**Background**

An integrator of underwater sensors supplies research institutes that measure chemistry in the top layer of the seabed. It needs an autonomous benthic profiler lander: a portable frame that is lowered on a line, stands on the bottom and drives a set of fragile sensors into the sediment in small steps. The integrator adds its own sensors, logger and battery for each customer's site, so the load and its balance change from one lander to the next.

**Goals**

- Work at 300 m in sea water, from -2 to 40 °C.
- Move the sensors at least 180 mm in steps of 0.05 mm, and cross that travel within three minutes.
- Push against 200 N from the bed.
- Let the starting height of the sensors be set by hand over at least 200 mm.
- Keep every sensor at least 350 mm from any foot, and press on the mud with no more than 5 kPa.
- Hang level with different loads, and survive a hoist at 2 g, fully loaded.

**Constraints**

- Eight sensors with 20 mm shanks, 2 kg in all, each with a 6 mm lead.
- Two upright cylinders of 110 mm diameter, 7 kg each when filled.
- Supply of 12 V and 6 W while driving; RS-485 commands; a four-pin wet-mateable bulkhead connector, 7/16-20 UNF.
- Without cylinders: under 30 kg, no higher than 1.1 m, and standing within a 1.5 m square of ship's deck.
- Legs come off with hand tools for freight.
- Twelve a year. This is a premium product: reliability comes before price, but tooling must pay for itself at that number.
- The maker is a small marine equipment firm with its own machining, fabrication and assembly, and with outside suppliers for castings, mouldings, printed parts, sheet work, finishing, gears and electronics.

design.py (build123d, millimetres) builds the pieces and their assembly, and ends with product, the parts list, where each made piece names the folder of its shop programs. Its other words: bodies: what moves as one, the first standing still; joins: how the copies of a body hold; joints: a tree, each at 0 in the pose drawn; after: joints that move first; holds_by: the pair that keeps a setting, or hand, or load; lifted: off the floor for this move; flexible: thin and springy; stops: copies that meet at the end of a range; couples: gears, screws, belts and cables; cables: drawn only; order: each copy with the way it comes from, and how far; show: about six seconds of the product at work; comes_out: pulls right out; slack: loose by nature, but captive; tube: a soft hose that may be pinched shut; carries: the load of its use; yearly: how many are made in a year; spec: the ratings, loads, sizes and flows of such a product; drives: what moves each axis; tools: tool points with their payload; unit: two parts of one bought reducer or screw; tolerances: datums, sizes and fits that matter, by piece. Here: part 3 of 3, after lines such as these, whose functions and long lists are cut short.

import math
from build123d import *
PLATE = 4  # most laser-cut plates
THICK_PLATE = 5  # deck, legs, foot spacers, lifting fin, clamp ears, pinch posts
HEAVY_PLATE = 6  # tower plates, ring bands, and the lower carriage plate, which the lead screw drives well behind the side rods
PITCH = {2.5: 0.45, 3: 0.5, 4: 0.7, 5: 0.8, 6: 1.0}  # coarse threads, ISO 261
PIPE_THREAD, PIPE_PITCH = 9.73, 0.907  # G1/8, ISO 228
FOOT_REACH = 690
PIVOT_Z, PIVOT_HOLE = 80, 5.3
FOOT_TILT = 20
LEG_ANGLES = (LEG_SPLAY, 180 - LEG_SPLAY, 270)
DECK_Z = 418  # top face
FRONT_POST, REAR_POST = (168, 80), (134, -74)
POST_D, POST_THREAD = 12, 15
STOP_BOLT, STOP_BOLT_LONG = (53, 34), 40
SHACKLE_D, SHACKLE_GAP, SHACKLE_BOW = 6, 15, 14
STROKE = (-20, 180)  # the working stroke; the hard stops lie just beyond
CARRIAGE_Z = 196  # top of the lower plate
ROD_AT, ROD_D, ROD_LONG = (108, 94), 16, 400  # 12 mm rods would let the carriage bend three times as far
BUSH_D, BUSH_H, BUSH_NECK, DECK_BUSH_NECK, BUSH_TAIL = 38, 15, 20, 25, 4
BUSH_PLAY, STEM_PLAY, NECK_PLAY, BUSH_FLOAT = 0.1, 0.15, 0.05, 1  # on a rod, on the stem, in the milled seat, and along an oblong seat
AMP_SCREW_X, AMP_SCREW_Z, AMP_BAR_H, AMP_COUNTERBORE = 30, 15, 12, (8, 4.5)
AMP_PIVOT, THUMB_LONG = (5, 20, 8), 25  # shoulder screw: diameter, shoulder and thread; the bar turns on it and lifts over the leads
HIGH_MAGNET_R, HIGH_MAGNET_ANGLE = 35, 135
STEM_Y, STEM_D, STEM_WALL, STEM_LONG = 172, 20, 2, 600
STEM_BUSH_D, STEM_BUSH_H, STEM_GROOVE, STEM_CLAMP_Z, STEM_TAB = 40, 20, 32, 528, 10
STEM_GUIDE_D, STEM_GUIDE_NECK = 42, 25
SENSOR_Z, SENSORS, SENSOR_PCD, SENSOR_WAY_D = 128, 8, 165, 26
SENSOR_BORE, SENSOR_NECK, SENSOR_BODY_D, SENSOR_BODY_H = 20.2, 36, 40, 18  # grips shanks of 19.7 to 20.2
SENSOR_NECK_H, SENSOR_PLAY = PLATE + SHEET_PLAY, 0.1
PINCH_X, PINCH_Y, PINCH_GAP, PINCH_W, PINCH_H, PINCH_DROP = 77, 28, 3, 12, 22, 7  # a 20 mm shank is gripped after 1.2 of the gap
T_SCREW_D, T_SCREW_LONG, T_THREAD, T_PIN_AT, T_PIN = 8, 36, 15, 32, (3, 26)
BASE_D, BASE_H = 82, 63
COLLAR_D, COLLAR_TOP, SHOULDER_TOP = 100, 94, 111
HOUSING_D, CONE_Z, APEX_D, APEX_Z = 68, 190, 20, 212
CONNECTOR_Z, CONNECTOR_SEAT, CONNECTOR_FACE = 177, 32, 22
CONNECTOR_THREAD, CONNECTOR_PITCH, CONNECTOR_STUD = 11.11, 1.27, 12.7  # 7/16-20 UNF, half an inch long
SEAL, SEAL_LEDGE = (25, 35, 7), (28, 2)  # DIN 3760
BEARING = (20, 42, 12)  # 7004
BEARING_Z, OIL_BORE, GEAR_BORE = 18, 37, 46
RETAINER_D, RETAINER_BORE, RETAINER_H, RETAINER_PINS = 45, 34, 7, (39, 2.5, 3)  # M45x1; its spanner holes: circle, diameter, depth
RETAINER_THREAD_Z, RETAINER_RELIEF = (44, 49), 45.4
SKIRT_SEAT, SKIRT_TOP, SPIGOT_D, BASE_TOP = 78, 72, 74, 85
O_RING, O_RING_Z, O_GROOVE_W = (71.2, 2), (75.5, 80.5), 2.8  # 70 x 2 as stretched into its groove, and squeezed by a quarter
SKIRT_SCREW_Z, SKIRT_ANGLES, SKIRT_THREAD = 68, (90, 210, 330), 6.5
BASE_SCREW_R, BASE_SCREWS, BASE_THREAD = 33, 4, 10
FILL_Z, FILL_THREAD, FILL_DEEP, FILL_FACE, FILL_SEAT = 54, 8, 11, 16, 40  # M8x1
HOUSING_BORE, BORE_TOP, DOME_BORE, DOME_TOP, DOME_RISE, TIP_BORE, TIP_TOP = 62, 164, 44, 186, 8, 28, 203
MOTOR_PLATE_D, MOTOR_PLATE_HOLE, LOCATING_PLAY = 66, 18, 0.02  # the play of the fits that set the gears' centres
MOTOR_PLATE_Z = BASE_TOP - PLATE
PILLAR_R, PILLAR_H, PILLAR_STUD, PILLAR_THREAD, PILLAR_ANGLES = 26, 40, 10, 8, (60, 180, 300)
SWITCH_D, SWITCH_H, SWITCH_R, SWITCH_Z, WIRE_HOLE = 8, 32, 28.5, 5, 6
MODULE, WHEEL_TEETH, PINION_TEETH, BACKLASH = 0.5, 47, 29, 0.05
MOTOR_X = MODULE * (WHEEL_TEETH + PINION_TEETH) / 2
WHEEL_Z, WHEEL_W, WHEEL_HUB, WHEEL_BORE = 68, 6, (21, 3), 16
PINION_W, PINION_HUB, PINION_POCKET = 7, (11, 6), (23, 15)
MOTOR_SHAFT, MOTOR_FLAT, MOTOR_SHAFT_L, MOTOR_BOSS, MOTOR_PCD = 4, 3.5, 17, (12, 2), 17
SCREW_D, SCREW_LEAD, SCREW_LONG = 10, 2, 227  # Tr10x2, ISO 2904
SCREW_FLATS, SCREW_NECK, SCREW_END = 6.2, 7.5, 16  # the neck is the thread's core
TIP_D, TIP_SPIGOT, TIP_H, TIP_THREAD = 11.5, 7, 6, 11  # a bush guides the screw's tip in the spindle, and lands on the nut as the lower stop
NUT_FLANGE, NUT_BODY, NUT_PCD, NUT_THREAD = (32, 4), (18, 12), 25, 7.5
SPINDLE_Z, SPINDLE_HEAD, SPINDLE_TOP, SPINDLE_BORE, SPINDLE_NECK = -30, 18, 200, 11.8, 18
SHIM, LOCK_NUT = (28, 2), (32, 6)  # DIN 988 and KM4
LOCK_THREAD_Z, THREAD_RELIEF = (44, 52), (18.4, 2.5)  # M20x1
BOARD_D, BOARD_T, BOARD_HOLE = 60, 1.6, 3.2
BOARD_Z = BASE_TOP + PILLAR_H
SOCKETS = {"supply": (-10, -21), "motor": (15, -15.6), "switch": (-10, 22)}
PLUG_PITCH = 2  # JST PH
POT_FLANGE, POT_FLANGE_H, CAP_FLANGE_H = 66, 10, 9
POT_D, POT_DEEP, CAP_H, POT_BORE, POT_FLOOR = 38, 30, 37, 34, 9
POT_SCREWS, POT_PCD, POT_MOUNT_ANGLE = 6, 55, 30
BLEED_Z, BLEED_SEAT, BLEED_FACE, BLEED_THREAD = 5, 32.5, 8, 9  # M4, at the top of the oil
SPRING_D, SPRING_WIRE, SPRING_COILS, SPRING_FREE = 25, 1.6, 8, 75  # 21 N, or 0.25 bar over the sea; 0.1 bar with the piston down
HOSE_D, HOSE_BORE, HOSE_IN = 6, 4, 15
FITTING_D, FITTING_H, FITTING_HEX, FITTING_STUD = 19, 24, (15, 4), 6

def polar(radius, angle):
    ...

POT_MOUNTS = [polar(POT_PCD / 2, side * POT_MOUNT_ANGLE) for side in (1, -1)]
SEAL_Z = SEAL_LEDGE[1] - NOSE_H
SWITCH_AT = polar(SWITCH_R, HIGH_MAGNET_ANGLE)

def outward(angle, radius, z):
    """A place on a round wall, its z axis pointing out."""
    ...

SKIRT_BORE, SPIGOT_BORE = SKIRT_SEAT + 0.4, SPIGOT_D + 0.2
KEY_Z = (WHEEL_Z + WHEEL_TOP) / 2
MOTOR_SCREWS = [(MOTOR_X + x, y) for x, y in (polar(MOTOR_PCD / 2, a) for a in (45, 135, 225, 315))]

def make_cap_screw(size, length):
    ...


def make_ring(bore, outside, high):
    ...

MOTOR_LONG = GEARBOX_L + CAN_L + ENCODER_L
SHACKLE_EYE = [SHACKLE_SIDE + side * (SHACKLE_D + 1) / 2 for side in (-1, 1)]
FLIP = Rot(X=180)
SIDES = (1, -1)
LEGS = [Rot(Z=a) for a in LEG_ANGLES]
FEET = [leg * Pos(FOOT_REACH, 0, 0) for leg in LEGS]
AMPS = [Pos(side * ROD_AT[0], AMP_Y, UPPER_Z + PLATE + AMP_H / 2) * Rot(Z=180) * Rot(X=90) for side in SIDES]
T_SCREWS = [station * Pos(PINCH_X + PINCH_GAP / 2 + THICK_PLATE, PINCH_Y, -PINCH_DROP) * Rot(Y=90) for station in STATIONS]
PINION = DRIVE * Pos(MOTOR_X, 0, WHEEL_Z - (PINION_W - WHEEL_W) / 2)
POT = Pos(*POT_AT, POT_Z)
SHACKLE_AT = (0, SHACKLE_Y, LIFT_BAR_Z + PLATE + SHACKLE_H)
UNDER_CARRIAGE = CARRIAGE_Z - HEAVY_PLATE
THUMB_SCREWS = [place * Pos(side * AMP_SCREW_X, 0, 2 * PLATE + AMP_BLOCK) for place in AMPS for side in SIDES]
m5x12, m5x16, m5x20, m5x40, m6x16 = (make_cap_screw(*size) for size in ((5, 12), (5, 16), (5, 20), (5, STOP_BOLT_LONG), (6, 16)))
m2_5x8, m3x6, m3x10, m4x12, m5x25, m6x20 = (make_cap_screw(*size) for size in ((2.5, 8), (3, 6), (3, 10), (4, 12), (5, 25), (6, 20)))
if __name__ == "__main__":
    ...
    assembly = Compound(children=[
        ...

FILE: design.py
        *[POT * Pos(*polar(POT_PCD / 2, 360 * k / POT_SCREWS), POT_FLANGE_H + CAP_FLANGE_H) * m5x16 for k in range(POT_SCREWS)],  # Compensator screw
        POT * outward(90, BLEED_SEAT, BLEED_Z) * make_ring(4.5, 7, 1),  # Bleed screw seal-1
        POT * outward(90, BLEED_SEAT + 1, BLEED_Z) * make_cap_screw(4, 8),  # Bleed screw-1
        *[POT * Pos(x, y, -HEAVY_PLATE) * FLIP * m4x12 for x, y in POT_MOUNTS],  # Shelf screw
    ])


# ---------------------------------------------------------------- The product
def copies(name, *numbers):
    return [f"{name}-{k}" for k in numbers or (1,)]


def first(count, *names):
    return [f"{name}-{k + 1}" for name in names for k in range(count)]


def made(name, material, finish):
    return {"folder": name.lower().replace(" ", "_").replace("-", "_"), "material": material, "finish": finish}


def stainless(name, **more):
    return {"bought": name, "material": "stainless steel 316", "finish": "stainless steel", **more}


def thread(male, d, pitch, start, end, at=(0, 0)):
    return {"male": male, "d": d, "pitch": pitch, "from": [*at, start], "to": [*at, end]}


def fit(d, z, size, at=(0, 0), **more):
    """A toleranced round face about an upright axis."""
    return {"at": [*at, z], "d": d, "size": size, **more}


def put(names, way=None, travel=30, **more):
    return {"put": [names] if isinstance(names, str) else names, **({"from": list(way), "travel": travel} if way else {}), **more}


def group(name, *steps):
    return {"group": name, "steps": list(steps)}


def way_of(place, way=(0, 0, 1)):
    """The direction of one of a placed piece's own axes."""
    return tuple(round(v, 6) for v in (place * Pos(*way)).position - place.position)


def drive_point(x, y, z):
    return [x, y, DECK_Z + z]


def plug_row(*colours):
    """Each core's colour and its distance from the plug's middle."""
    return [(colour, PLUG_PITCH * (k - (len(colours) - 1) / 2)) for k, colour in enumerate(colours)]


def core(d, colour, socket_name, pin, *way):
    """A wire inside the drive, through (x, y, z, direction) and down to a pin of the board."""
    x, y = SOCKETS[socket_name]
    return {"d": d, "finish": f"{colour} plastic", "through": [["frame", drive_point(*at), heading] for *at, heading in (*way, (x + pin, y, BOARD_TOP + 8, BELOW), (x + pin, y, BOARD_TOP, BELOW))]}


ABOVE, BELOW, FRONT, REAR, RIGHT, LEFT = (0, 0, 1), (0, 0, -1), (0, 1, 0), (0, -1, 0), (1, 0, 0), (-1, 0, 0)
STEEL_PIECES = ["Deck", "Gusset", "Gusset lug", "Leg", "Leg cleat", "Front brace lug", "Rear brace lug", "Foot disc", "Foot cheek", "Foot spacer", "Long brace", "Short brace", "Brace eye", "Lower post",
                "Upper post", "Middle plate", "Top plate", "Ring band", "Clamp ear", "Lifting bar", "Lifting fin", "Magnet holder", "Upper carriage plate", "Lower carriage plate", "Side rod", "Mast lug", "Mast",
                "Amplifier plate", "Amplifier bar", "Stem bracket", "Stem strap", "Stem ear", "Stem", "Stem plug", "Stem cap", "Sensor ring", "Outer pinch post", "Inner pinch post", "T-screw", "Compensator cap"]
BLACK_PIECES = ["Cylinder ring", "Guide bush", "Deck bush", "Stem guide", "Stem bush", "Screw tip bush", "Compensator piston", "Spring seat"]
FASTENERS = {"ISO4762 M2.5x8": ["Gearmotor screw"], "ISO4762 M3x6": ["Board screw"], "ISO4762 M3x10": ["Nut flange screw"], "ISO4762 M4x8": ["Bleed screw"], "ISO4762 M4x10": ["Screw tip screw"],
             "ISO4762 M4x12": ["Shelf screw", "Amplifier block screw"], "ISO4762 M5x12": ["Cleat screw", "Drive base screw", "Fin screw"],
             "ISO4762 M5x16": ["Leg root screw", "Brace screw", "Mast screw", "Magnet holder screw", "Compensator screw"], "ISO4762 M5x20": ["Ring clamp screw", "Stem clamp screw"],
             "ISO4762 M5x25": ["Foot pivot screw"], "ISO4762 M6x16": ["Post screw", "Side rod screw"], "ISO4762 M6x20": ["Lifting bar screw"], "ISO10642 M3x16": ["Housing screw"],
             "ISO10642 M6x16": ["Stem cap screw"], "ISO10642 M6x30": ["Anode screw"], "ISO4026 M3x4": ["Pinion set screw"], "ROD M6x30": ["Post stud"], "ISO4032 M5": ["Ring clamp nut"],
             "DIN315 M5": ["Stem wing nut"], "ISO7089 M4": ["Screw tip washer"], "ISO7089 M6": ["Screw end washer"],
             "ISO7040 M5": ["Cleat nut", "Foot pivot nut", "Brace nut", "Stop bolt nut", "Mast nut", "Stem clamp nut", "Fin nut"], "ISO7040 M6": ["Lifting bar nut", "Screw end nut", "Anode nut"]}
GEARMOTOR = "planetary gear motor 22 mm, 12 V, 90 rpm, 0.25 N m, 84:1, magnetic encoder"
LEAD_SCREW = "lead screw Tr10x2, stainless, cut thread, ends machined, with flanged polymer nut"
BALL_BEARING = "angular contact ball bearing 7004, 20 x 42 x 12"
BULKHEAD = "wet-mateable micro bulkhead plug, 4 pins, 7/16-20 UNF, 10 A, with leads: 12 V supply and RS-485"
HOSE_FITTING = "push-in hose fitting G1/8, 6 mm tube, straight, sealed"
SHACKLE = "D shackle 6 mm, stainless, with screw pin"
LIFT_RANGE = [DECK_Z + SPINDLE_Z + NUT_BODY[1] - CARRIAGE_Z - SCREW_LONG, DECK_Z - STOP_BOLT_LONG - CARRIAGE_Z]
RAISED = {"lift": STROKE[1]}
STEM_RANGE = [STEM_CLAMP_Z + (PLATE + STEM_BUSH_H) / 2 - SENSOR_Z - STEM_LONG, UNDER_CARRIAGE - BUSH_TAIL - SENSOR_Z - PLATE]
BAR_SWING = math.floor(180 - math.degrees(math.asin((AMP_BAR_H + 4) / 2 / AMP_SCREW_X)))  # until its back meets the other thumb screw
BOARD_TOP = BOARD_Z + BOARD_T

product = {
    "name": "Autonomous benthic profiler lander",
    "yearly": 12,
    "pieces": {
        **{name: made(name, "stainless steel 316", "polished stainless steel") for name in STEEL_PIECES},
        **{name: made(name, "acetal (POM)", "black plastic") for name in BLACK_PIECES},
        **{name: made(name, "acetal (POM)", "white plastic") for name in ("Sensor holder", "Amplifier block")},
        **{name: stainless(size) for size, names in FASTENERS.items() for name in names},
        "T-screw": {**made("T-screw", "stainless steel 316", "polished stainless steel"), "threads": [thread(True, 5, PITCH[5], -3, -T_THREAD)]},
        "Inner pinch post": {**made("Inner pinch post", "stainless steel 316", "polished stainless steel"), "threads": [thread(False, 5, PITCH[5], 0, THICK_PLATE, (0, -PINCH_DROP))]},
        "Leg root nut": {**made("Leg root nut", "stainless steel 316", "polished stainless steel"), "threads": [thread(False, 5, PITCH[5], 0, THICK_PLATE)]},
        "Drive base": {**made("Drive base", "stainless steel 316", "polished stainless steel"), "threads": [thread(False, RETAINER_D, 1, *RETAINER_THREAD_Z)]},
        "Bearing retainer": {**made("Bearing retainer", "brass C360", "brass"), "threads": [thread(True, RETAINER_D, 1, 0, RETAINER_H)]},
        "Pinion": made("Pinion", "brass C360", "brass"),
        **{name: made(name, "stainless steel 316", "stainless steel") for name in ("Spindle cap", "Spindle wheel", "Motor plate")},
        "Motor housing": {**made("Motor housing", "acetal (POM)", "black plastic"), "threads": [thread(False, PIPE_THREAD, PIPE_PITCH, TIP_TOP, APEX_Z)]},
        "Compensator pot": {**made("Compensator pot", "stainless steel 316", "polished stainless steel"), "threads": [thread(False, PIPE_THREAD, PIPE_PITCH, -POT_DEEP, POT_FLOOR - POT_DEEP)]},
        "Spindle": {**made("Spindle", "stainless steel 316", "stainless steel"), "threads": [thread(True, BEARING[0], 1, *LOCK_THREAD_Z)]},
        "Stop bolt": stainless("socket cap screw M5 x 40, threaded to the head, A4", grams=7, threads=[thread(True, 5, PITCH[5], -1, -STOP_BOLT_LONG)]),
        "Driver board": made("Driver board", "FR4", "green plastic"),
        "Compensator spring": stainless(f"compression spring {SPRING_WIRE} x {SPRING_D} x {SPRING_FREE} free, {SPRING_COILS} active coils, closed ends, 0.55 N/mm, stainless 316", grams=12),
        "Foot pivot washer": {"bought": "NYLON M5", "material": "PA6", "finish": "white plastic"},
        "Amplifier bar screw": stainless("shoulder screw 5 x 20, M4, A4", grams=5.5, threads=[thread(True, 4, PITCH[4], 0, -AMP_PIVOT[2])]),
        "Anode": {"bought": "bolt-on zinc disc anode 40 x 16, for an M6 countersunk screw", "material": "zinc", "finish": "zinc", "grams": 130},
        "Gearmotor with encoder": {"bought": GEARMOTOR, "material": "steel", "finish": "steel", "grams": 88, "threads": [thread(False, 2.5, PITCH[2.5], 0, 4.5, (x - MOTOR_X, y)) for x, y in MOTOR_SCREWS]},
        "Gearmotor shaft": {"bought": GEARMOTOR, "material": "steel C45", "finish": "steel", "grams": 2},
        "Lead screw": stainless(LEAD_SCREW, grams=120, threads=[thread(True, 6, PITCH[6], -HEAVY_PLATE, -SCREW_END), thread(False, 4, PITCH[4], SCREW_LONG + TIP_H, SCREW_LONG + TIP_H - TIP_THREAD)]),
        "Lead screw nut": {"bought": LEAD_SCREW, "material": "acetal (POM)", "finish": "black plastic", "grams": 7},
        "Bearing inner ring": {"bought": BALL_BEARING, "material": "bearing steel 100Cr6", "finish": "steel", "grams": 22},
        "Bearing outer ring": {"bought": BALL_BEARING, "material": "bearing steel 100Cr6", "finish": "steel", "grams": 43},
        "Bearing shim": stainless("shim ring 20 x 28 x 2, DIN 988", grams=4.7),
        "Bearing lock nut": stainless("bearing lock nut KM4, M20x1", grams=19, threads=[thread(False, BEARING[0], 1, 0, LOCK_NUT[1])]),
        "Wheel circlip": stainless("shaft circlip DIN 471 16 x 1, groove 15.2 x 1.1", grams=0.8, flexible=True),
        "Bush circlip": stainless("shaft circlip DIN 471 20 x 1.2, groove 19 x 1.3", grams=1.3, flexible=True),
        **{name: stainless("shaft circlip DIN 471 25 x 1.2, groove 23.9 x 1.3", grams=1.9, flexible=True) for name in ("Deck bush circlip", "Stem guide circlip")},
        "T-screw pin": stainless("grooved pin ISO 8742 3 x 26, centre grooved, A4", grams=1.4),
        "Wheel key": stainless("parallel key DIN6885 A 2 x 2 x 8", grams=0.24),
        "Shaft seal": {"bought": "rotary shaft seal 25 x 35 x 7, type AS, nbr, stainless spring", "material": "rubber NBR", "finish": "black rubber", "grams": 7},
        "Housing O-ring": {"bought": "ORING 70x2", "material": "rubber NBR"},
        "Connector O-ring": {"bought": "ORING 13x1.5", "material": "rubber NBR"},
        "Fill valve": stainless("self-sealing filling valve M8x1, 13 across flats, with screw cap, 100 bar", grams=13, threads=[thread(True, FILL_THREAD, 1, -1.5, -8)]),
        "Fill valve seal": stainless("bonded seal M8, 8.7 x 14 x 1, nitrile, 400 bar", grams=0.6),
        "Bleed screw seal": stainless("bonded seal M4, 4.5 x 7 x 1, nitrile, 400 bar", grams=0.15),
        "Board pillar": {"bought": "male-female hexagon standoff M3 x 40 + 10, 5.5 across flats, brass", "material": "brass C360", "finish": "nickel", "grams": 9,
                         "threads": [thread(True, 3, PITCH[3], 0, -PILLAR_STUD), thread(False, 3, PITCH[3], PILLAR_H, PILLAR_H - 8)]},
        "Upper limit switch": {"bought": "reed switch in a potted barrel 8 x 32, normally open, 0.5 A, with lead and plug", "material": "PA6", "finish": "black plastic", "grams": 4},

        "Lead grommet": {"bought": "split rubber grommet for a 6 mm hole, bore 3, 4 mm panel", "material": "rubber NBR", "finish": "black rubber", "grams": 0.2},
        "End stop magnet": {"bought": "MAGNET 10x10"},  # neodymium, magnetised along its axis
        "Magnet potting": {"bought": "two-part epoxy potting resin", "material": "epoxy", "finish": "black plastic", "grams": 0.7},
        "Bulkhead connector": stainless(BULKHEAD, grams=28, threads=[thread(True, CONNECTOR_THREAD, CONNECTOR_PITCH, 0, -CONNECTOR_STUD)]),
        "Connector face": {"bought": BULKHEAD, "material": "rubber CR", "finish": "black rubber", "grams": 1.4},
        "Connector pin": {"bought": BULKHEAD, "material": "brass C360", "finish": "gold", "grams": 0.2},
        "Hose fitting": stainless(HOSE_FITTING, grams=9, threads=[thread(True, PIPE_THREAD, PIPE_PITCH, 0, -FITTING_STUD)]),
        "Hose fitting sleeve": {"bought": HOSE_FITTING, "material": "acetal (POM)", "finish": "black plastic", "grams": 8},
        "Oil hose": {"bought": "clear polyurethane hose 6 x 4", "material": "TPU", "finish": "clear", "grams": 12, "tube": HOSE_D},
        "Cable tie": {"bought": "black nylon tie 3.6 x 140, closed round post and hose", "material": "PA6", "finish": "black plastic", "grams": 0.6, "flexible": True},
        "Diaphragm": {"bought": "rolling diaphragm 34 x 30, nitrile on fabric", "material": "rubber NBR", "finish": "black rubber", "grams": 3},
        "Thumb screw": {**stainless("knurled thumb screw M4 x 25 with black plastic head 16 x 9.5", grams=4.5, threads=[thread(True, 4, PITCH[4], 0, -THUMB_LONG)]), "finish": "black plastic"},
        "Shackle bow": stainless(SHACKLE, grams=24, threads=[{"male": False, "d": SHACKLE_D, "pitch": PITCH[SHACKLE_D], "from": [SHACKLE_EYE[0], 0, 0], "to": [SHACKLE_EYE[1], 0, 0]}]),
        "Shackle pin": stainless(SHACKLE, grams=9, threads=[{"male": True, "d": SHACKLE_D, "pitch": PITCH[SHACKLE_D], "from": [SHACKLE_EYE[0] - 1, 0, 0], "to": [SHACKLE_EYE[1], 0, 0]}]),
    },
    "bodies": {
        "frame": ["Deck-1"],
        "carriage": [*first(1, "Upper carriage plate", "Lower carriage plate", "Mast", "Stem bracket", "Stem strap", "Stem bush", "Stem clamp nut", "Stem wing nut", "Stem guide", "Stem guide circlip", "Lead screw",
                            "Screw end washer", "Screw end nut", "Screw tip bush", "Screw tip washer", "Screw tip screw"),
                     *first(2, "Side rod", "Mast lug", "Amplifier plate", "Amplifier block", "Amplifier bar screw", "Magnet holder", "End stop magnet", "Magnet potting", "Magnet holder screw", "Stem clamp screw"),
                     *first(4, "Side rod screw", "Mast screw", "Mast nut"), *first(8, "Amplifier block screw"), *first(2, "Guide bush"), *first(2, "Bush circlip"), *first(4, "Stem ear")],
        **{f"lead clamp {k}": copies("Amplifier bar", k) for k in (1, 2)},
        **{f"thumb screw {k}": copies("Thumb screw", k) for k in (1, 2, 3, 4)},
        "sensor head": [*first(1, "Stem", "Stem plug", "Stem cap", "Stem cap screw", "Sensor ring"), *first(SENSORS, "Sensor holder", "Outer pinch post", "Inner pinch post", "T-screw", "T-screw pin")],
        "spindle": [*first(1, "Spindle", "Spindle cap", "Spindle wheel", "Wheel key", "Wheel circlip", "Bearing shim", "Bearing lock nut", "Lead screw nut"), *first(2, "Bearing inner ring"), *first(3, "Nut flange screw")],
        "motor output": first(1, "Gearmotor shaft", "Pinion", "Pinion set screw"),
        **{f"foot {k}": [f"Foot disc-{k}", f"Foot spacer-{k}", f"Foot pivot screw-{k}", f"Foot pivot nut-{k}", *copies("Foot cheek", 2 * k - 1, 2 * k), *copies("Foot pivot washer", 2 * k - 1, 2 * k)] for k in (1, 2, 3)},
        "shackle": first(1, "Shackle bow", "Shackle pin"),
    },
    # All welds are TIG, with 316L filler; those under a ring, an ear or the stem's cap, or by the end of a side rod, are dressed flush, and the cleats are welded from above.
    # Screws and nuts without a nylon insert are set with medium thread lock, the bearing lock nut too; hand screws and lock nuts get anti-seize paste.
    # The band clamps have plain nuts, drawn up to 0.5 N m: 500 N, where the band bears 900, and 600 N of hold in each wet ring.
    # The wing nut takes 0.5 N m, the fittings in acetal 1 N m, and a T-screw a quarter turn after its sensor is felt to hold.
    "joins": [
        *[[name, "Gusset-1", "weld"] for name in ("Deck-1", "Gusset lug-1", "Gusset lug-2")],
        *[[f"Leg cleat-{k + 1}", f"Leg-{k // 2 + 1}", "weld"] for k in range(6)],
        *[[lug, f"Leg-{k + 1}", "weld"] for k, lug in enumerate(("Front brace lug-1", "Front brace lug-2", "Rear brace lug-1"))],
        *[[f"Foot cheek-{k + 1}", f"Foot disc-{k // 2 + 1}", "weld"] for k in range(6)],
        *[[f"Foot spacer-{k}", f"Foot disc-{k}", "weld"] for k in (1, 2, 3)],
        # The finger is welded to one cheek, through its slots; the other cheek stays free to be drawn onto the washers, whatever the plates' thickness.
        *[[f"Foot cheek-{2 * k - 1}", f"Foot spacer-{k}", "weld"] for k in (1, 2, 3)],
        *[[f"Brace eye-{k + 1}", first(2, "Long brace", "Short brace")[k // 2], "weld"] for k in range(8)],
        *[[f"Clamp ear-{k + 1}", ("Middle plate-1", "Middle plate-1", "Top plate-1", "Top plate-1", *first(4, "Ring band"))[k // 2], "weld"] for k in range(16)],
        *[[f"Stem ear-{k + 1}", ("Stem bracket-1", "Stem strap-1")[k // 2], "weld"] for k in range(4)],
        ["Lifting fin-1", "Lifting bar-1", "weld"],
        *[[name, "Upper carriage plate-1", "weld"] for name in ("Mast lug-1", "Amplifier plate-1", "Amplifier plate-2")],
        ["Mast lug-2", "Lower carriage plate-1", "weld"],
        ["Stem bracket-1", "Mast-1", "weld"],
        ["Stem plug-1", "Stem-1", "weld"],
        *[[name, "Sensor ring-1", "weld"] for name in ("Stem-1", *first(SENSORS, "Outer pinch post", "Inner pinch post"))],
        *[[name, "Sensor ring-1", "snap"] for name in first(SENSORS, "Sensor holder")],
        *[[f"T-screw pin-{k + 1}", f"T-screw-{k + 1}", "press"] for k in range(SENSORS)],
        *[[f"{name}-{k}", f"Magnet potting-{k}", "glue"] for name in ("End stop magnet", "Magnet holder") for k in (1, 2)],
        ["Spindle cap-1", "Spindle-1", "weld"],  # right through the wall, dressed flush and leak tested: it parts oil from sea
        ["Shaft seal-1", "Drive base-1", "press"],
        ["Upper limit switch-1", "Drive base-1", "glue"],  # potted in epoxy
        *[["Oil hose-1", name, "press"] for name in first(2, "Hose fitting sleeve")],  # the fitting's collet grips the hose and its O-ring seals it
        ["Cable tie-1", "Upper post-4", "tie"],
    ],
    "joints": [
        {"name": "lift", "type": "slide", "on": "frame", "moves": "carriage", "at": [0, 0, CARRIAGE_Z], "axis": ABOVE, "range": LIFT_RANGE},
        {"name": "spindle", "type": "hinge", "on": "frame", "moves": "spindle", "at": drive_point(0, 0, BEARING_Z + BEARING[2]), "axis": ABOVE},
        {"name": "motor output", "type": "hinge", "on": "frame", "moves": "motor output", "at": drive_point(MOTOR_X, 0, BASE_TOP), "axis": ABOVE},
        {"name": "stem setting", "type": "slide", "on": "carriage", "moves": "sensor head", "at": [0, STEM_Y, STEM_CLAMP_Z], "axis": ABOVE, "range": STEM_RANGE, "after": RAISED, "holds_by": ["Stem bush-1", "Stem-1"]},
        # A foot tips while the lander hangs from its shackle or settles on a slope.
        *[{"name": f"foot {k + 1}", "type": "hinge", "on": "frame", "moves": f"foot {k + 1}", "at": [*polar(FOOT_REACH, a), PIVOT_Z], "axis": [*polar(1, a + 90), 0], "range": [-FOOT_TILT, FOOT_TILT],
           "lifted": True, "holds_by": [f"Foot pivot washer-{2 * k + 1}", f"Leg-{k + 1}"]} for k, a in enumerate(LEG_ANGLES)],
        *[{"name": f"thumb screw {k + 1}", "type": "screw", "on": "carriage", "moves": f"thumb screw {k + 1}", "at": list(place.position), "axis": FRONT, "pitch": PITCH[4], "range": [0, 13 * 360], "comes_out": True}
          for k, place in enumerate(THUMB_SCREWS)],
        *[{"name": f"lead clamp {k}", "type": "hinge", "on": "carriage", "moves": f"lead clamp {k}", "at": list(place.position), "axis": FRONT, "range": [0, BAR_SWING],
           "after": {f"thumb screw {n}": 360 for n in (2 * k - 1, 2 * k)}, "holds_by": [f"Thumb screw-{2 * k}", f"Amplifier bar-{k}"]} for k, place in enumerate(AMPS, 1)],
        {"name": "shackle", "type": "hinge", "on": "frame", "moves": "shackle", "at": list(SHACKLE_AT), "axis": RIGHT, "slack": True},
    ],
    "stops": [
        {"joint": "lift", "at": LIFT_RANGE[0], "between": ["Screw tip bush-1", "Lead screw nut-1"]},
        {"joint": "lift", "at": LIFT_RANGE[1], "between": ["Lower carriage plate-1", "Stop bolt-1"]},
        *[{"joint": f"foot {k}", "at": side * FOOT_TILT, "between": [f"Foot spacer-{k}", f"Leg-{k}"]} for k in (1, 2, 3) for side in SIDES],
        {"joint": "stem setting", "at": STEM_RANGE[0], "between": ["Stem cap-1", "Stem bush-1"]},
        {"joint": "stem setting", "at": STEM_RANGE[1], "between": ["Sensor ring-1", "Stem guide-1"]},
    ],
    "couples": [
        {"follows": "spindle", "drive": "lift", "ratio": -360 / SCREW_LEAD, "between": ["Lead screw nut-1", "Lead screw-1"], "unit": True},
        {"follows": "motor output", "drive": "spindle", "ratio": -WHEEL_TEETH / PINION_TEETH, "between": ["Pinion-1", "Spindle wheel-1"]},
    ],
    # The oil is a thin insulating one, ISO VG 3 (8 mPa s at -2 C), whose drag on the rotor costs a tenth of the gearmotor's 0.25 N m.
    # The rest through 47:29, less 0.06 N m for the seal, gives 280 N on a Tr10x2 screw of 30% efficiency; the H-bridge's 0.58 A gives 400 N.
    "drives": [{"joint": "lift", "by": ["Gearmotor with encoder-1", "Gearmotor shaft-1"], "rated": 260, "peak": 400, "speed": 1.5}],
    # Each pair of rings takes a filled cylinder of 7 kg, whose cap rests on the upper ring.
    "carries": [{"on": copies("Cylinder ring", k, k + 2), "newtons": 70} for k in (1, 2)],
    "tools": [{"on": "Sensor ring-1", "at": [0, STEM_Y, SENSOR_Z], "payload_kg": 2}],
    # Rails: 12 V, 1 A at most, from the logger's battery through the bulkhead connector and the supply lead to J1; 5 V, 40 mA, from regulator U4 on the driver board.
    # Gearmotor (0.45 A rated, limited to 0.58 A, and to 0.46 A from the supply): H-bridge U2, J2, motor lead. Its encoder: 5 V and two inputs of controller U1, the same lead.
    # Upper limit: reed switch, J3, switch lead. Lower limit: linear Hall sensor U5 on the board. Commands: RS-485, transceiver U3, J1.
    # There is no brake, fan or stop button: the screw locks itself. The supply leads have a loop of slack, so the housing lifts clear of J1.
    "cables": [
        *[core(1.3, colour, "supply", -pin, (-pin / 2, CONNECTOR_STUD - CONNECTOR_SEAT, CONNECTOR_Z, FRONT), (-13, -7, CONNECTOR_Z + 3 + pin / 2, FRONT), (-15, 7 + pin / 2, BORE_TOP, BELOW),
               (-22, 3, BOARD_TOP + 12 - pin / 2, REAR), (-22, -7 - pin / 2, BOARD_TOP + 22, ABOVE), (-17, -14, BORE_TOP - 4 - pin / 2, RIGHT)) for colour, pin in plug_row("red", "black", "white", "green")],
        *[core(1, colour, "motor", pin, (MOTOR_X, -pin, BASE_TOP + MOTOR_LONG + 4.5, ABOVE), (MOTOR_X - 2 + pin / 2, -11, BORE_TOP - 4 - pin / 2, REAR))
          for colour, pin in plug_row("red", "white", "black", "blue", "yellow", "green")],
        *[core(1, colour, "switch", pin, *[(SWITCH_AT[0] + pin / 2, SWITCH_AT[1], z, ABOVE) for z in (SWITCH_Z + SWITCH_H, BASE_TOP, BOARD_TOP + 6)], (-15, 18 + pin, BOARD_TOP + 20, RIGHT))
          for colour, pin in plug_row("white", "black")],
    ],
    "order": [
        group("deck", put("Gusset-1"), put("Gusset lug-1", RIGHT), put("Gusset lug-2", LEFT), put("Deck-1", ABOVE)),
        *[group(f"leg {k}", put(f"Leg-{k}"), put(copies("Leg cleat", 2 * k - 1, 2 * k), ABOVE), put(lug, way_of(LEGS[k - 1], (0, side, 0)), 80))
          for k, lug, side in ((1, "Front brace lug-1", -1), (2, "Front brace lug-2", 1), (3, "Rear brace lug-1", 1))],
        *[group(f"foot {k}", put(f"Foot disc-{k}"), put(f"Foot spacer-{k}", ABOVE), put(copies("Foot cheek", 2 * k - 1, 2 * k), ABOVE, 70)) for k in (1, 2, 3)],
        *[group(f"brace {k + 1}", put(rod), put(copies("Brace eye", 2 * k + 1, 2 * k + 2), ABOVE)) for k, rod in enumerate(first(2, "Long brace", "Short brace"))],
        group("middle plate", put("Middle plate-1"), put(copies("Clamp ear", 1, 2, 3, 4), REAR)),
        group("top plate", put("Top plate-1"), put(copies("Clamp ear", 5, 6, 7, 8), REAR)),
        *[group(f"band {k}", put(f"Ring band-{k}"), put(copies("Clamp ear", 7 + 2 * k, 8 + 2 * k), FRONT)) for k in (1, 2, 3, 4)],
        group("lifting bar", put("Lifting bar-1"), put("Lifting fin-1", ABOVE)),
        group("mast", put("Mast-1"), put("Stem bracket-1", FRONT), put(copies("Stem ear", 1, 2), FRONT)),
        group("strap", put("Stem strap-1"), put(copies("Stem ear", 3, 4), REAR)),
        *[group(f"magnet {k}", put(f"Magnet holder-{k}"), put(f"End stop magnet-{k}", way), put(f"Magnet potting-{k}", in_place="poured")) for k, way in ((1, BELOW), (2, ABOVE))],
        group("upper carriage", put("Upper carriage plate-1"), put("Mast lug-1", BELOW), put(first(2, "Amplifier plate"), ABOVE), put(first(2, "Guide bush"), ABOVE), put(first(2, "Bush circlip"), BELOW),
              put("@magnet 1", BELOW), put("Magnet holder screw-1", ABOVE)),
        group("lower carriage", put("Lower carriage plate-1"), put("Mast lug-2", ABOVE), put("@magnet 2", ABOVE), put("Magnet holder screw-2", BELOW)),
        *[group(f"T-screw {k + 1}", put(f"T-screw-{k + 1}"), put(f"T-screw pin-{k + 1}", ABOVE)) for k in range(SENSORS)],
        group("sensor head", put("Sensor ring-1"), put(first(SENSORS, "Inner pinch post"), BELOW), put(first(SENSORS, "Outer pinch post"), BELOW), put("Stem-1", ABOVE), put("Stem plug-1", ABOVE),
              put(first(SENSORS, "Sensor holder"), BELOW), *[put(f"@T-screw {k + 1}", way_of(place)) for k, place in enumerate(T_SCREWS)]),
        group("spindle", put("Spindle-1"), put("Spindle cap-1", ABOVE), put("Wheel key-1", RIGHT)),
        group("screw", put(["Lead screw nut-1", "Lead screw-1"]), put("Screw tip bush-1", ABOVE), put("Screw tip washer-1", ABOVE), put("Screw tip screw-1", ABOVE)),
        # The switch's lead is laid into the notch and its split grommet, from the rim, as this group is lowered.
        group("motor", put("Motor plate-1"), put("Lead grommet-1", (*polar(1, HIGH_MAGNET_ANGLE), 0)), put(["Gearmotor with encoder-1", "Gearmotor shaft-1"], ABOVE), put(first(4, "Gearmotor screw"), BELOW), put("Pinion-1", BELOW), put("Pinion set screw-1", way_of(PINION, RIGHT))),
        group("connector", put(["Bulkhead connector-1", "Connector face-1", *first(4, "Connector pin")]), put("Connector O-ring-1", FRONT)),
        # The connector is screwed in before its leads get their plug, and they are plugged in with the housing held above the board.
        group("housing", put("Motor housing-1"), put("@connector", REAR), put(["Hose fitting-1", "Hose fitting sleeve-1"], ABOVE)),
        group("drive", put("Drive base-1"), put("Upper limit switch-1", ABOVE, 90), put("Shaft seal-1", ABOVE, 100), put(["Bearing outer ring-1", "Bearing inner ring-1"], ABOVE, 80),
              put(["Bearing outer ring-2", "Bearing inner ring-2"], ABOVE, 80), put("Bearing retainer-1", ABOVE, 60), put("@spindle", BELOW, 220), put("Bearing shim-1", ABOVE, 170), put("Bearing lock nut-1", ABOVE, 170),
              put("Spindle wheel-1", ABOVE, 140), put("Wheel circlip-1", ABOVE, 140), put("@screw", BELOW, 60), put(first(3, "Nut flange screw"), BELOW),
              put("@motor", ABOVE, 140), put(first(3, "Board pillar"), ABOVE), put("Driver board-1", ABOVE, 90), put(first(3, "Board screw"), ABOVE), put(first(2, "Housing O-ring"), ABOVE, 140),
              put("@housing", ABOVE, 150), *[put(f"Housing screw-{k + 1}", (*polar(1, a), 0)) for k, a in enumerate(SKIRT_ANGLES)], put("Fill valve seal-1", FRONT), put("Fill valve-1", FRONT)),
        group("compensator", put("Compensator pot-1"), put("Diaphragm-1", ABOVE), put("Compensator piston-1", ABOVE), put("Compensator spring-1", ABOVE), put("Spring seat-1", ABOVE), put("Compensator cap-1", ABOVE, 50),
              put(first(POT_SCREWS, "Compensator screw"), ABOVE), put(["Hose fitting-2", "Hose fitting sleeve-2"], BELOW), put("Bleed screw seal-1", FRONT), put("Bleed screw-1", FRONT)),
        put("@deck"),
        *[step for k, place in enumerate(LEGS) for step in (put(f"@leg {k + 1}", way_of(place, RIGHT), 200), put([f"Leg root nut-{k + 1}", f"Cleat nut-{k + 1}"], way_of(place, FRONT), 30))],
        put(first(3, "Leg root screw", "Cleat screw"), ABOVE),
        *[step for k, (place, side) in enumerate(zip(FEET, (-1, 1, -1))) for step in (put(f"@foot {k + 1}", BELOW, 60), put(copies("Foot pivot washer", 2 * k + 1, 2 * k + 2), ABOVE),
                                                                                  put(f"Foot pivot screw-{k + 1}", way_of(place, (0, side, 0))), put(f"Foot pivot nut-{k + 1}", way_of(place, (0, -side, 0))))],
        *[put(f"@brace {k}", ABOVE, 10) for k in (1, 2, 3, 4)], put(first(8, "Brace screw"), ABOVE, 20), put(first(8, "Brace nut"), BELOW),
        put(first(2, "Deck bush"), ABOVE), put(first(2, "Deck bush circlip"), BELOW), put(first(2, "Stop bolt"), ABOVE, 40), put(first(2, "Stop bolt nut"), BELOW, 40),
        put("@drive", ABOVE, 250), put(first(BASE_SCREWS, "Drive base screw"), BELOW),
        put(first(4, "Lower post"), ABOVE), put(first(4, "Post screw"), BELOW), put(first(4, "Post stud"), ABOVE), put("@middle plate", ABOVE, 140), put(first(4, "Upper post"), ABOVE),
        put("@compensator", LEFT, 60), put(first(2, "Shelf screw"), BELOW),
        put("@upper carriage", ABOVE, 330), put(first(2, "Side rod"), BELOW, 420), put(copies("Side rod screw", 1, 2), ABOVE),
        # The screws of the lower plate are tightened last, with the carriage at the top, so that the plate centres on the lead screw.
        put("@lower carriage", BELOW, 60), put(copies("Side rod screw", 3, 4), BELOW), put("Screw end washer-1", BELOW), put("Screw end nut-1", BELOW),
        put("@mast", FRONT, 100), put(first(4, "Mast screw"), FRONT), put(first(4, "Mast nut"), REAR, 10), put("Stem guide-1", ABOVE), put("Stem guide circlip-1", BELOW),
        put(first(2, "Amplifier block"), FRONT), put(first(8, "Amplifier block screw"), FRONT), put(first(2, "Amplifier bar"), FRONT), put(first(2, "Amplifier bar screw"), FRONT), put(first(4, "Thumb screw"), FRONT),
        put("Stem bush-1", FRONT), put("@strap", FRONT), put("@sensor head", BELOW, 620), put(first(2, "Stem clamp screw"), REAR, 22), put(["Stem clamp nut-1", "Stem wing nut-1"], FRONT),
        put("Stem cap-1", ABOVE), put("Stem cap screw-1", ABOVE),
        put("@top plate", ABOVE), put(copies("Post screw", 5, 6, 7, 8), ABOVE),
        put(first(4, "Cylinder ring"), REAR, 90), *[put(f"@band {k}", REAR, 90) for k in (1, 2, 3, 4)], put(first(8, "Ring clamp nut"), ABOVE), put(first(8, "Ring clamp screw"), REAR),
        put("@lifting bar", ABOVE), put(first(2, "Lifting bar screw"), ABOVE), put(first(2, "Lifting bar nut"), BELOW), put("Fin screw-1", LEFT), put("Fin nut-1", RIGHT),
        put("Anode-1", ABOVE), put("Anode screw-1", ABOVE, 40), put("Anode nut-1", BELOW),
        put("Shackle bow-1", ABOVE), put("Shackle pin-1", LEFT),
        # Degassed oil is then pumped in at the fill valve, up through drive and hose, and out at the bleed screw, with the motor running and the lander rocked, until it runs clear.
        # With the bleed screw shut, pumping goes on until the piston's floor lies 42 mm under the cap's mouth. Pushed with 50 N, the piston must sink under 1.5 mm: 2 ml of air.
        # The same depth is gauged before each dive, and topped up through the valve. The oil is no piece
        put("Oil hose-1", in_place="threaded"), put("Cable tie-1", in_place="tied"),
    ],
    "show": [{"move": {"lift": STROKE[1]}, "seconds": 1.8}, {"move": {"lift": 60}, "seconds": 1.2}, *[{"move": {"lift": z}, "seconds": 0.45} for z in (40, 20, 0, STROKE[0])], {"move": {"lift": 120}, "seconds": 1.4}],
    "tolerances": {
        "Drive base": {"general": "ISO 2768-mK", "datums": [[*polar(BASE_SCREW_R, 45), 0], [BEARING[1] / 2, 0, BEARING_Z + BEARING[2]]],
                       "features": [fit(BEARING[1], BEARING_Z + BEARING[2], "H7", ra=0.8), fit(SEAL[1], SEAL_Z + SEAL[2] / 2, "H8", ra=1.6), fit(MOTOR_PLATE_D, MOTOR_PLATE_Z + 2, "H7", position=0.02),
                                    fit(SPIGOT_D, sum(O_RING_Z) / 2, "h8"), *[fit(O_RING[0], z, "h9", ra=1.6) for z in O_RING_Z], fit(SKIRT_SEAT, SKIRT_SCREW_Z, "h11")]},
        "Motor housing": {"general": "ISO 2768-mK", "datums": [[COLLAR_D / 2 - 5, 0, BASE_H], [SPIGOT_BORE / 2, 0, O_RING_Z[1]]],
                          "features": [fit(SPIGOT_BORE, O_RING_Z[1], "H9", ra=1.6), fit(SKIRT_BORE, SKIRT_SCREW_Z, "H11")]},
        "Motor plate": {"general": "ISO 2768-mK", "datums": [[0, PILLAR_R, 0], [(MOTOR_PLATE_D - LOCATING_PLAY) / 2, 0, PLATE / 2]],
                        "features": [fit(MOTOR_PLATE_D - LOCATING_PLAY, PLATE / 2, "h7"), fit(MOTOR_BOSS[0], PLATE / 2, "H7", (MOTOR_X, 0), position=0.04)]},
        "Spindle": {"general": "ISO 2768-mK", "datums": [[SEAL[0] / 2 - 1.5, 0, BEARING_Z], [BEARING[0] / 2, 0, BEARING_Z + BEARING[2]]],
                    "features": [fit(BEARING[0], BEARING_Z + BEARING[2], "js6", ra=0.8), fit(SEAL[0], SEAL_Z + SEAL[2] / 2, "h9", ra=0.4), fit(WHEEL_BORE - LOCATING_PLAY, KEY_Z, "h7", position=0.03)]},
        "Spindle wheel": {"general": "ISO 2768-mK", "features": [fit(WHEEL_BORE, WHEEL_W / 2, "H7")]},
        "Pinion": {"general": "ISO 2768-mK", "features": [fit(MOTOR_SHAFT, PINION_W / 2, "H7")]},
        "Deck": {"features": [fit(DECK_BUSH_NECK, THICK_PLATE / 2, "H8", ROD_AT)]},
        "Upper carriage plate": {"features": [fit(BUSH_NECK, PLATE / 2, "H8", FRONT_POST)]},
        "Lower carriage plate": {"features": [fit(STEM_GUIDE_NECK, HEAVY_PLATE / 2, "H8", (0, STEM_Y))]},
        **{name: {"general": "ISO 2768-mK", "features": [fit(seat - NECK_PLAY, -PLATE / 2, "h9"), fit(bore, BUSH_H / 2, "H9")]}
           for name, seat, bore in (("Guide bush", BUSH_NECK, POST_D + BUSH_PLAY), ("Deck bush", DECK_BUSH_NECK, ROD_D + BUSH_PLAY), ("Stem guide", STEM_GUIDE_NECK, STEM_D + STEM_PLAY))},
        "Sensor holder": {"general": "ISO 2768-mK", "features": [fit(SENSOR_BORE, -SENSOR_BODY_H / 2, "H9"), fit(SENSOR_NECK, PLATE / 2, "h9")]},
        "Sensor ring": {"features": [fit(SENSOR_NECK + SENSOR_PLAY, PLATE / 2, [-0.1, 0.1], polar(SENSOR_PCD / 2, 360 * k / SENSORS)) for k in range(SENSORS)]},
    },
    "spec": {
        "grams": 29000,
        "volts": 12, "watts": 6, "depth_m": 300, "use": "outdoor, wet, sea water", "celsius": [-2, 40],
        # The bed's push on the sensors, and a hoist of the loaded lander at 2 g
        "loads": [{"on": "Sensor ring-1", "newtons": 200, "way": ABOVE, "at": [0, STEM_Y, SENSOR_Z]}, {"on": "Lifting fin-1", "newtons": 900, "way": ABOVE, "at": list(SHACKLE_AT)}],
        "mates": [["Motor housing-1", "G1/8"], ["Compensator pot-1", "G1/8"]],
    },
}
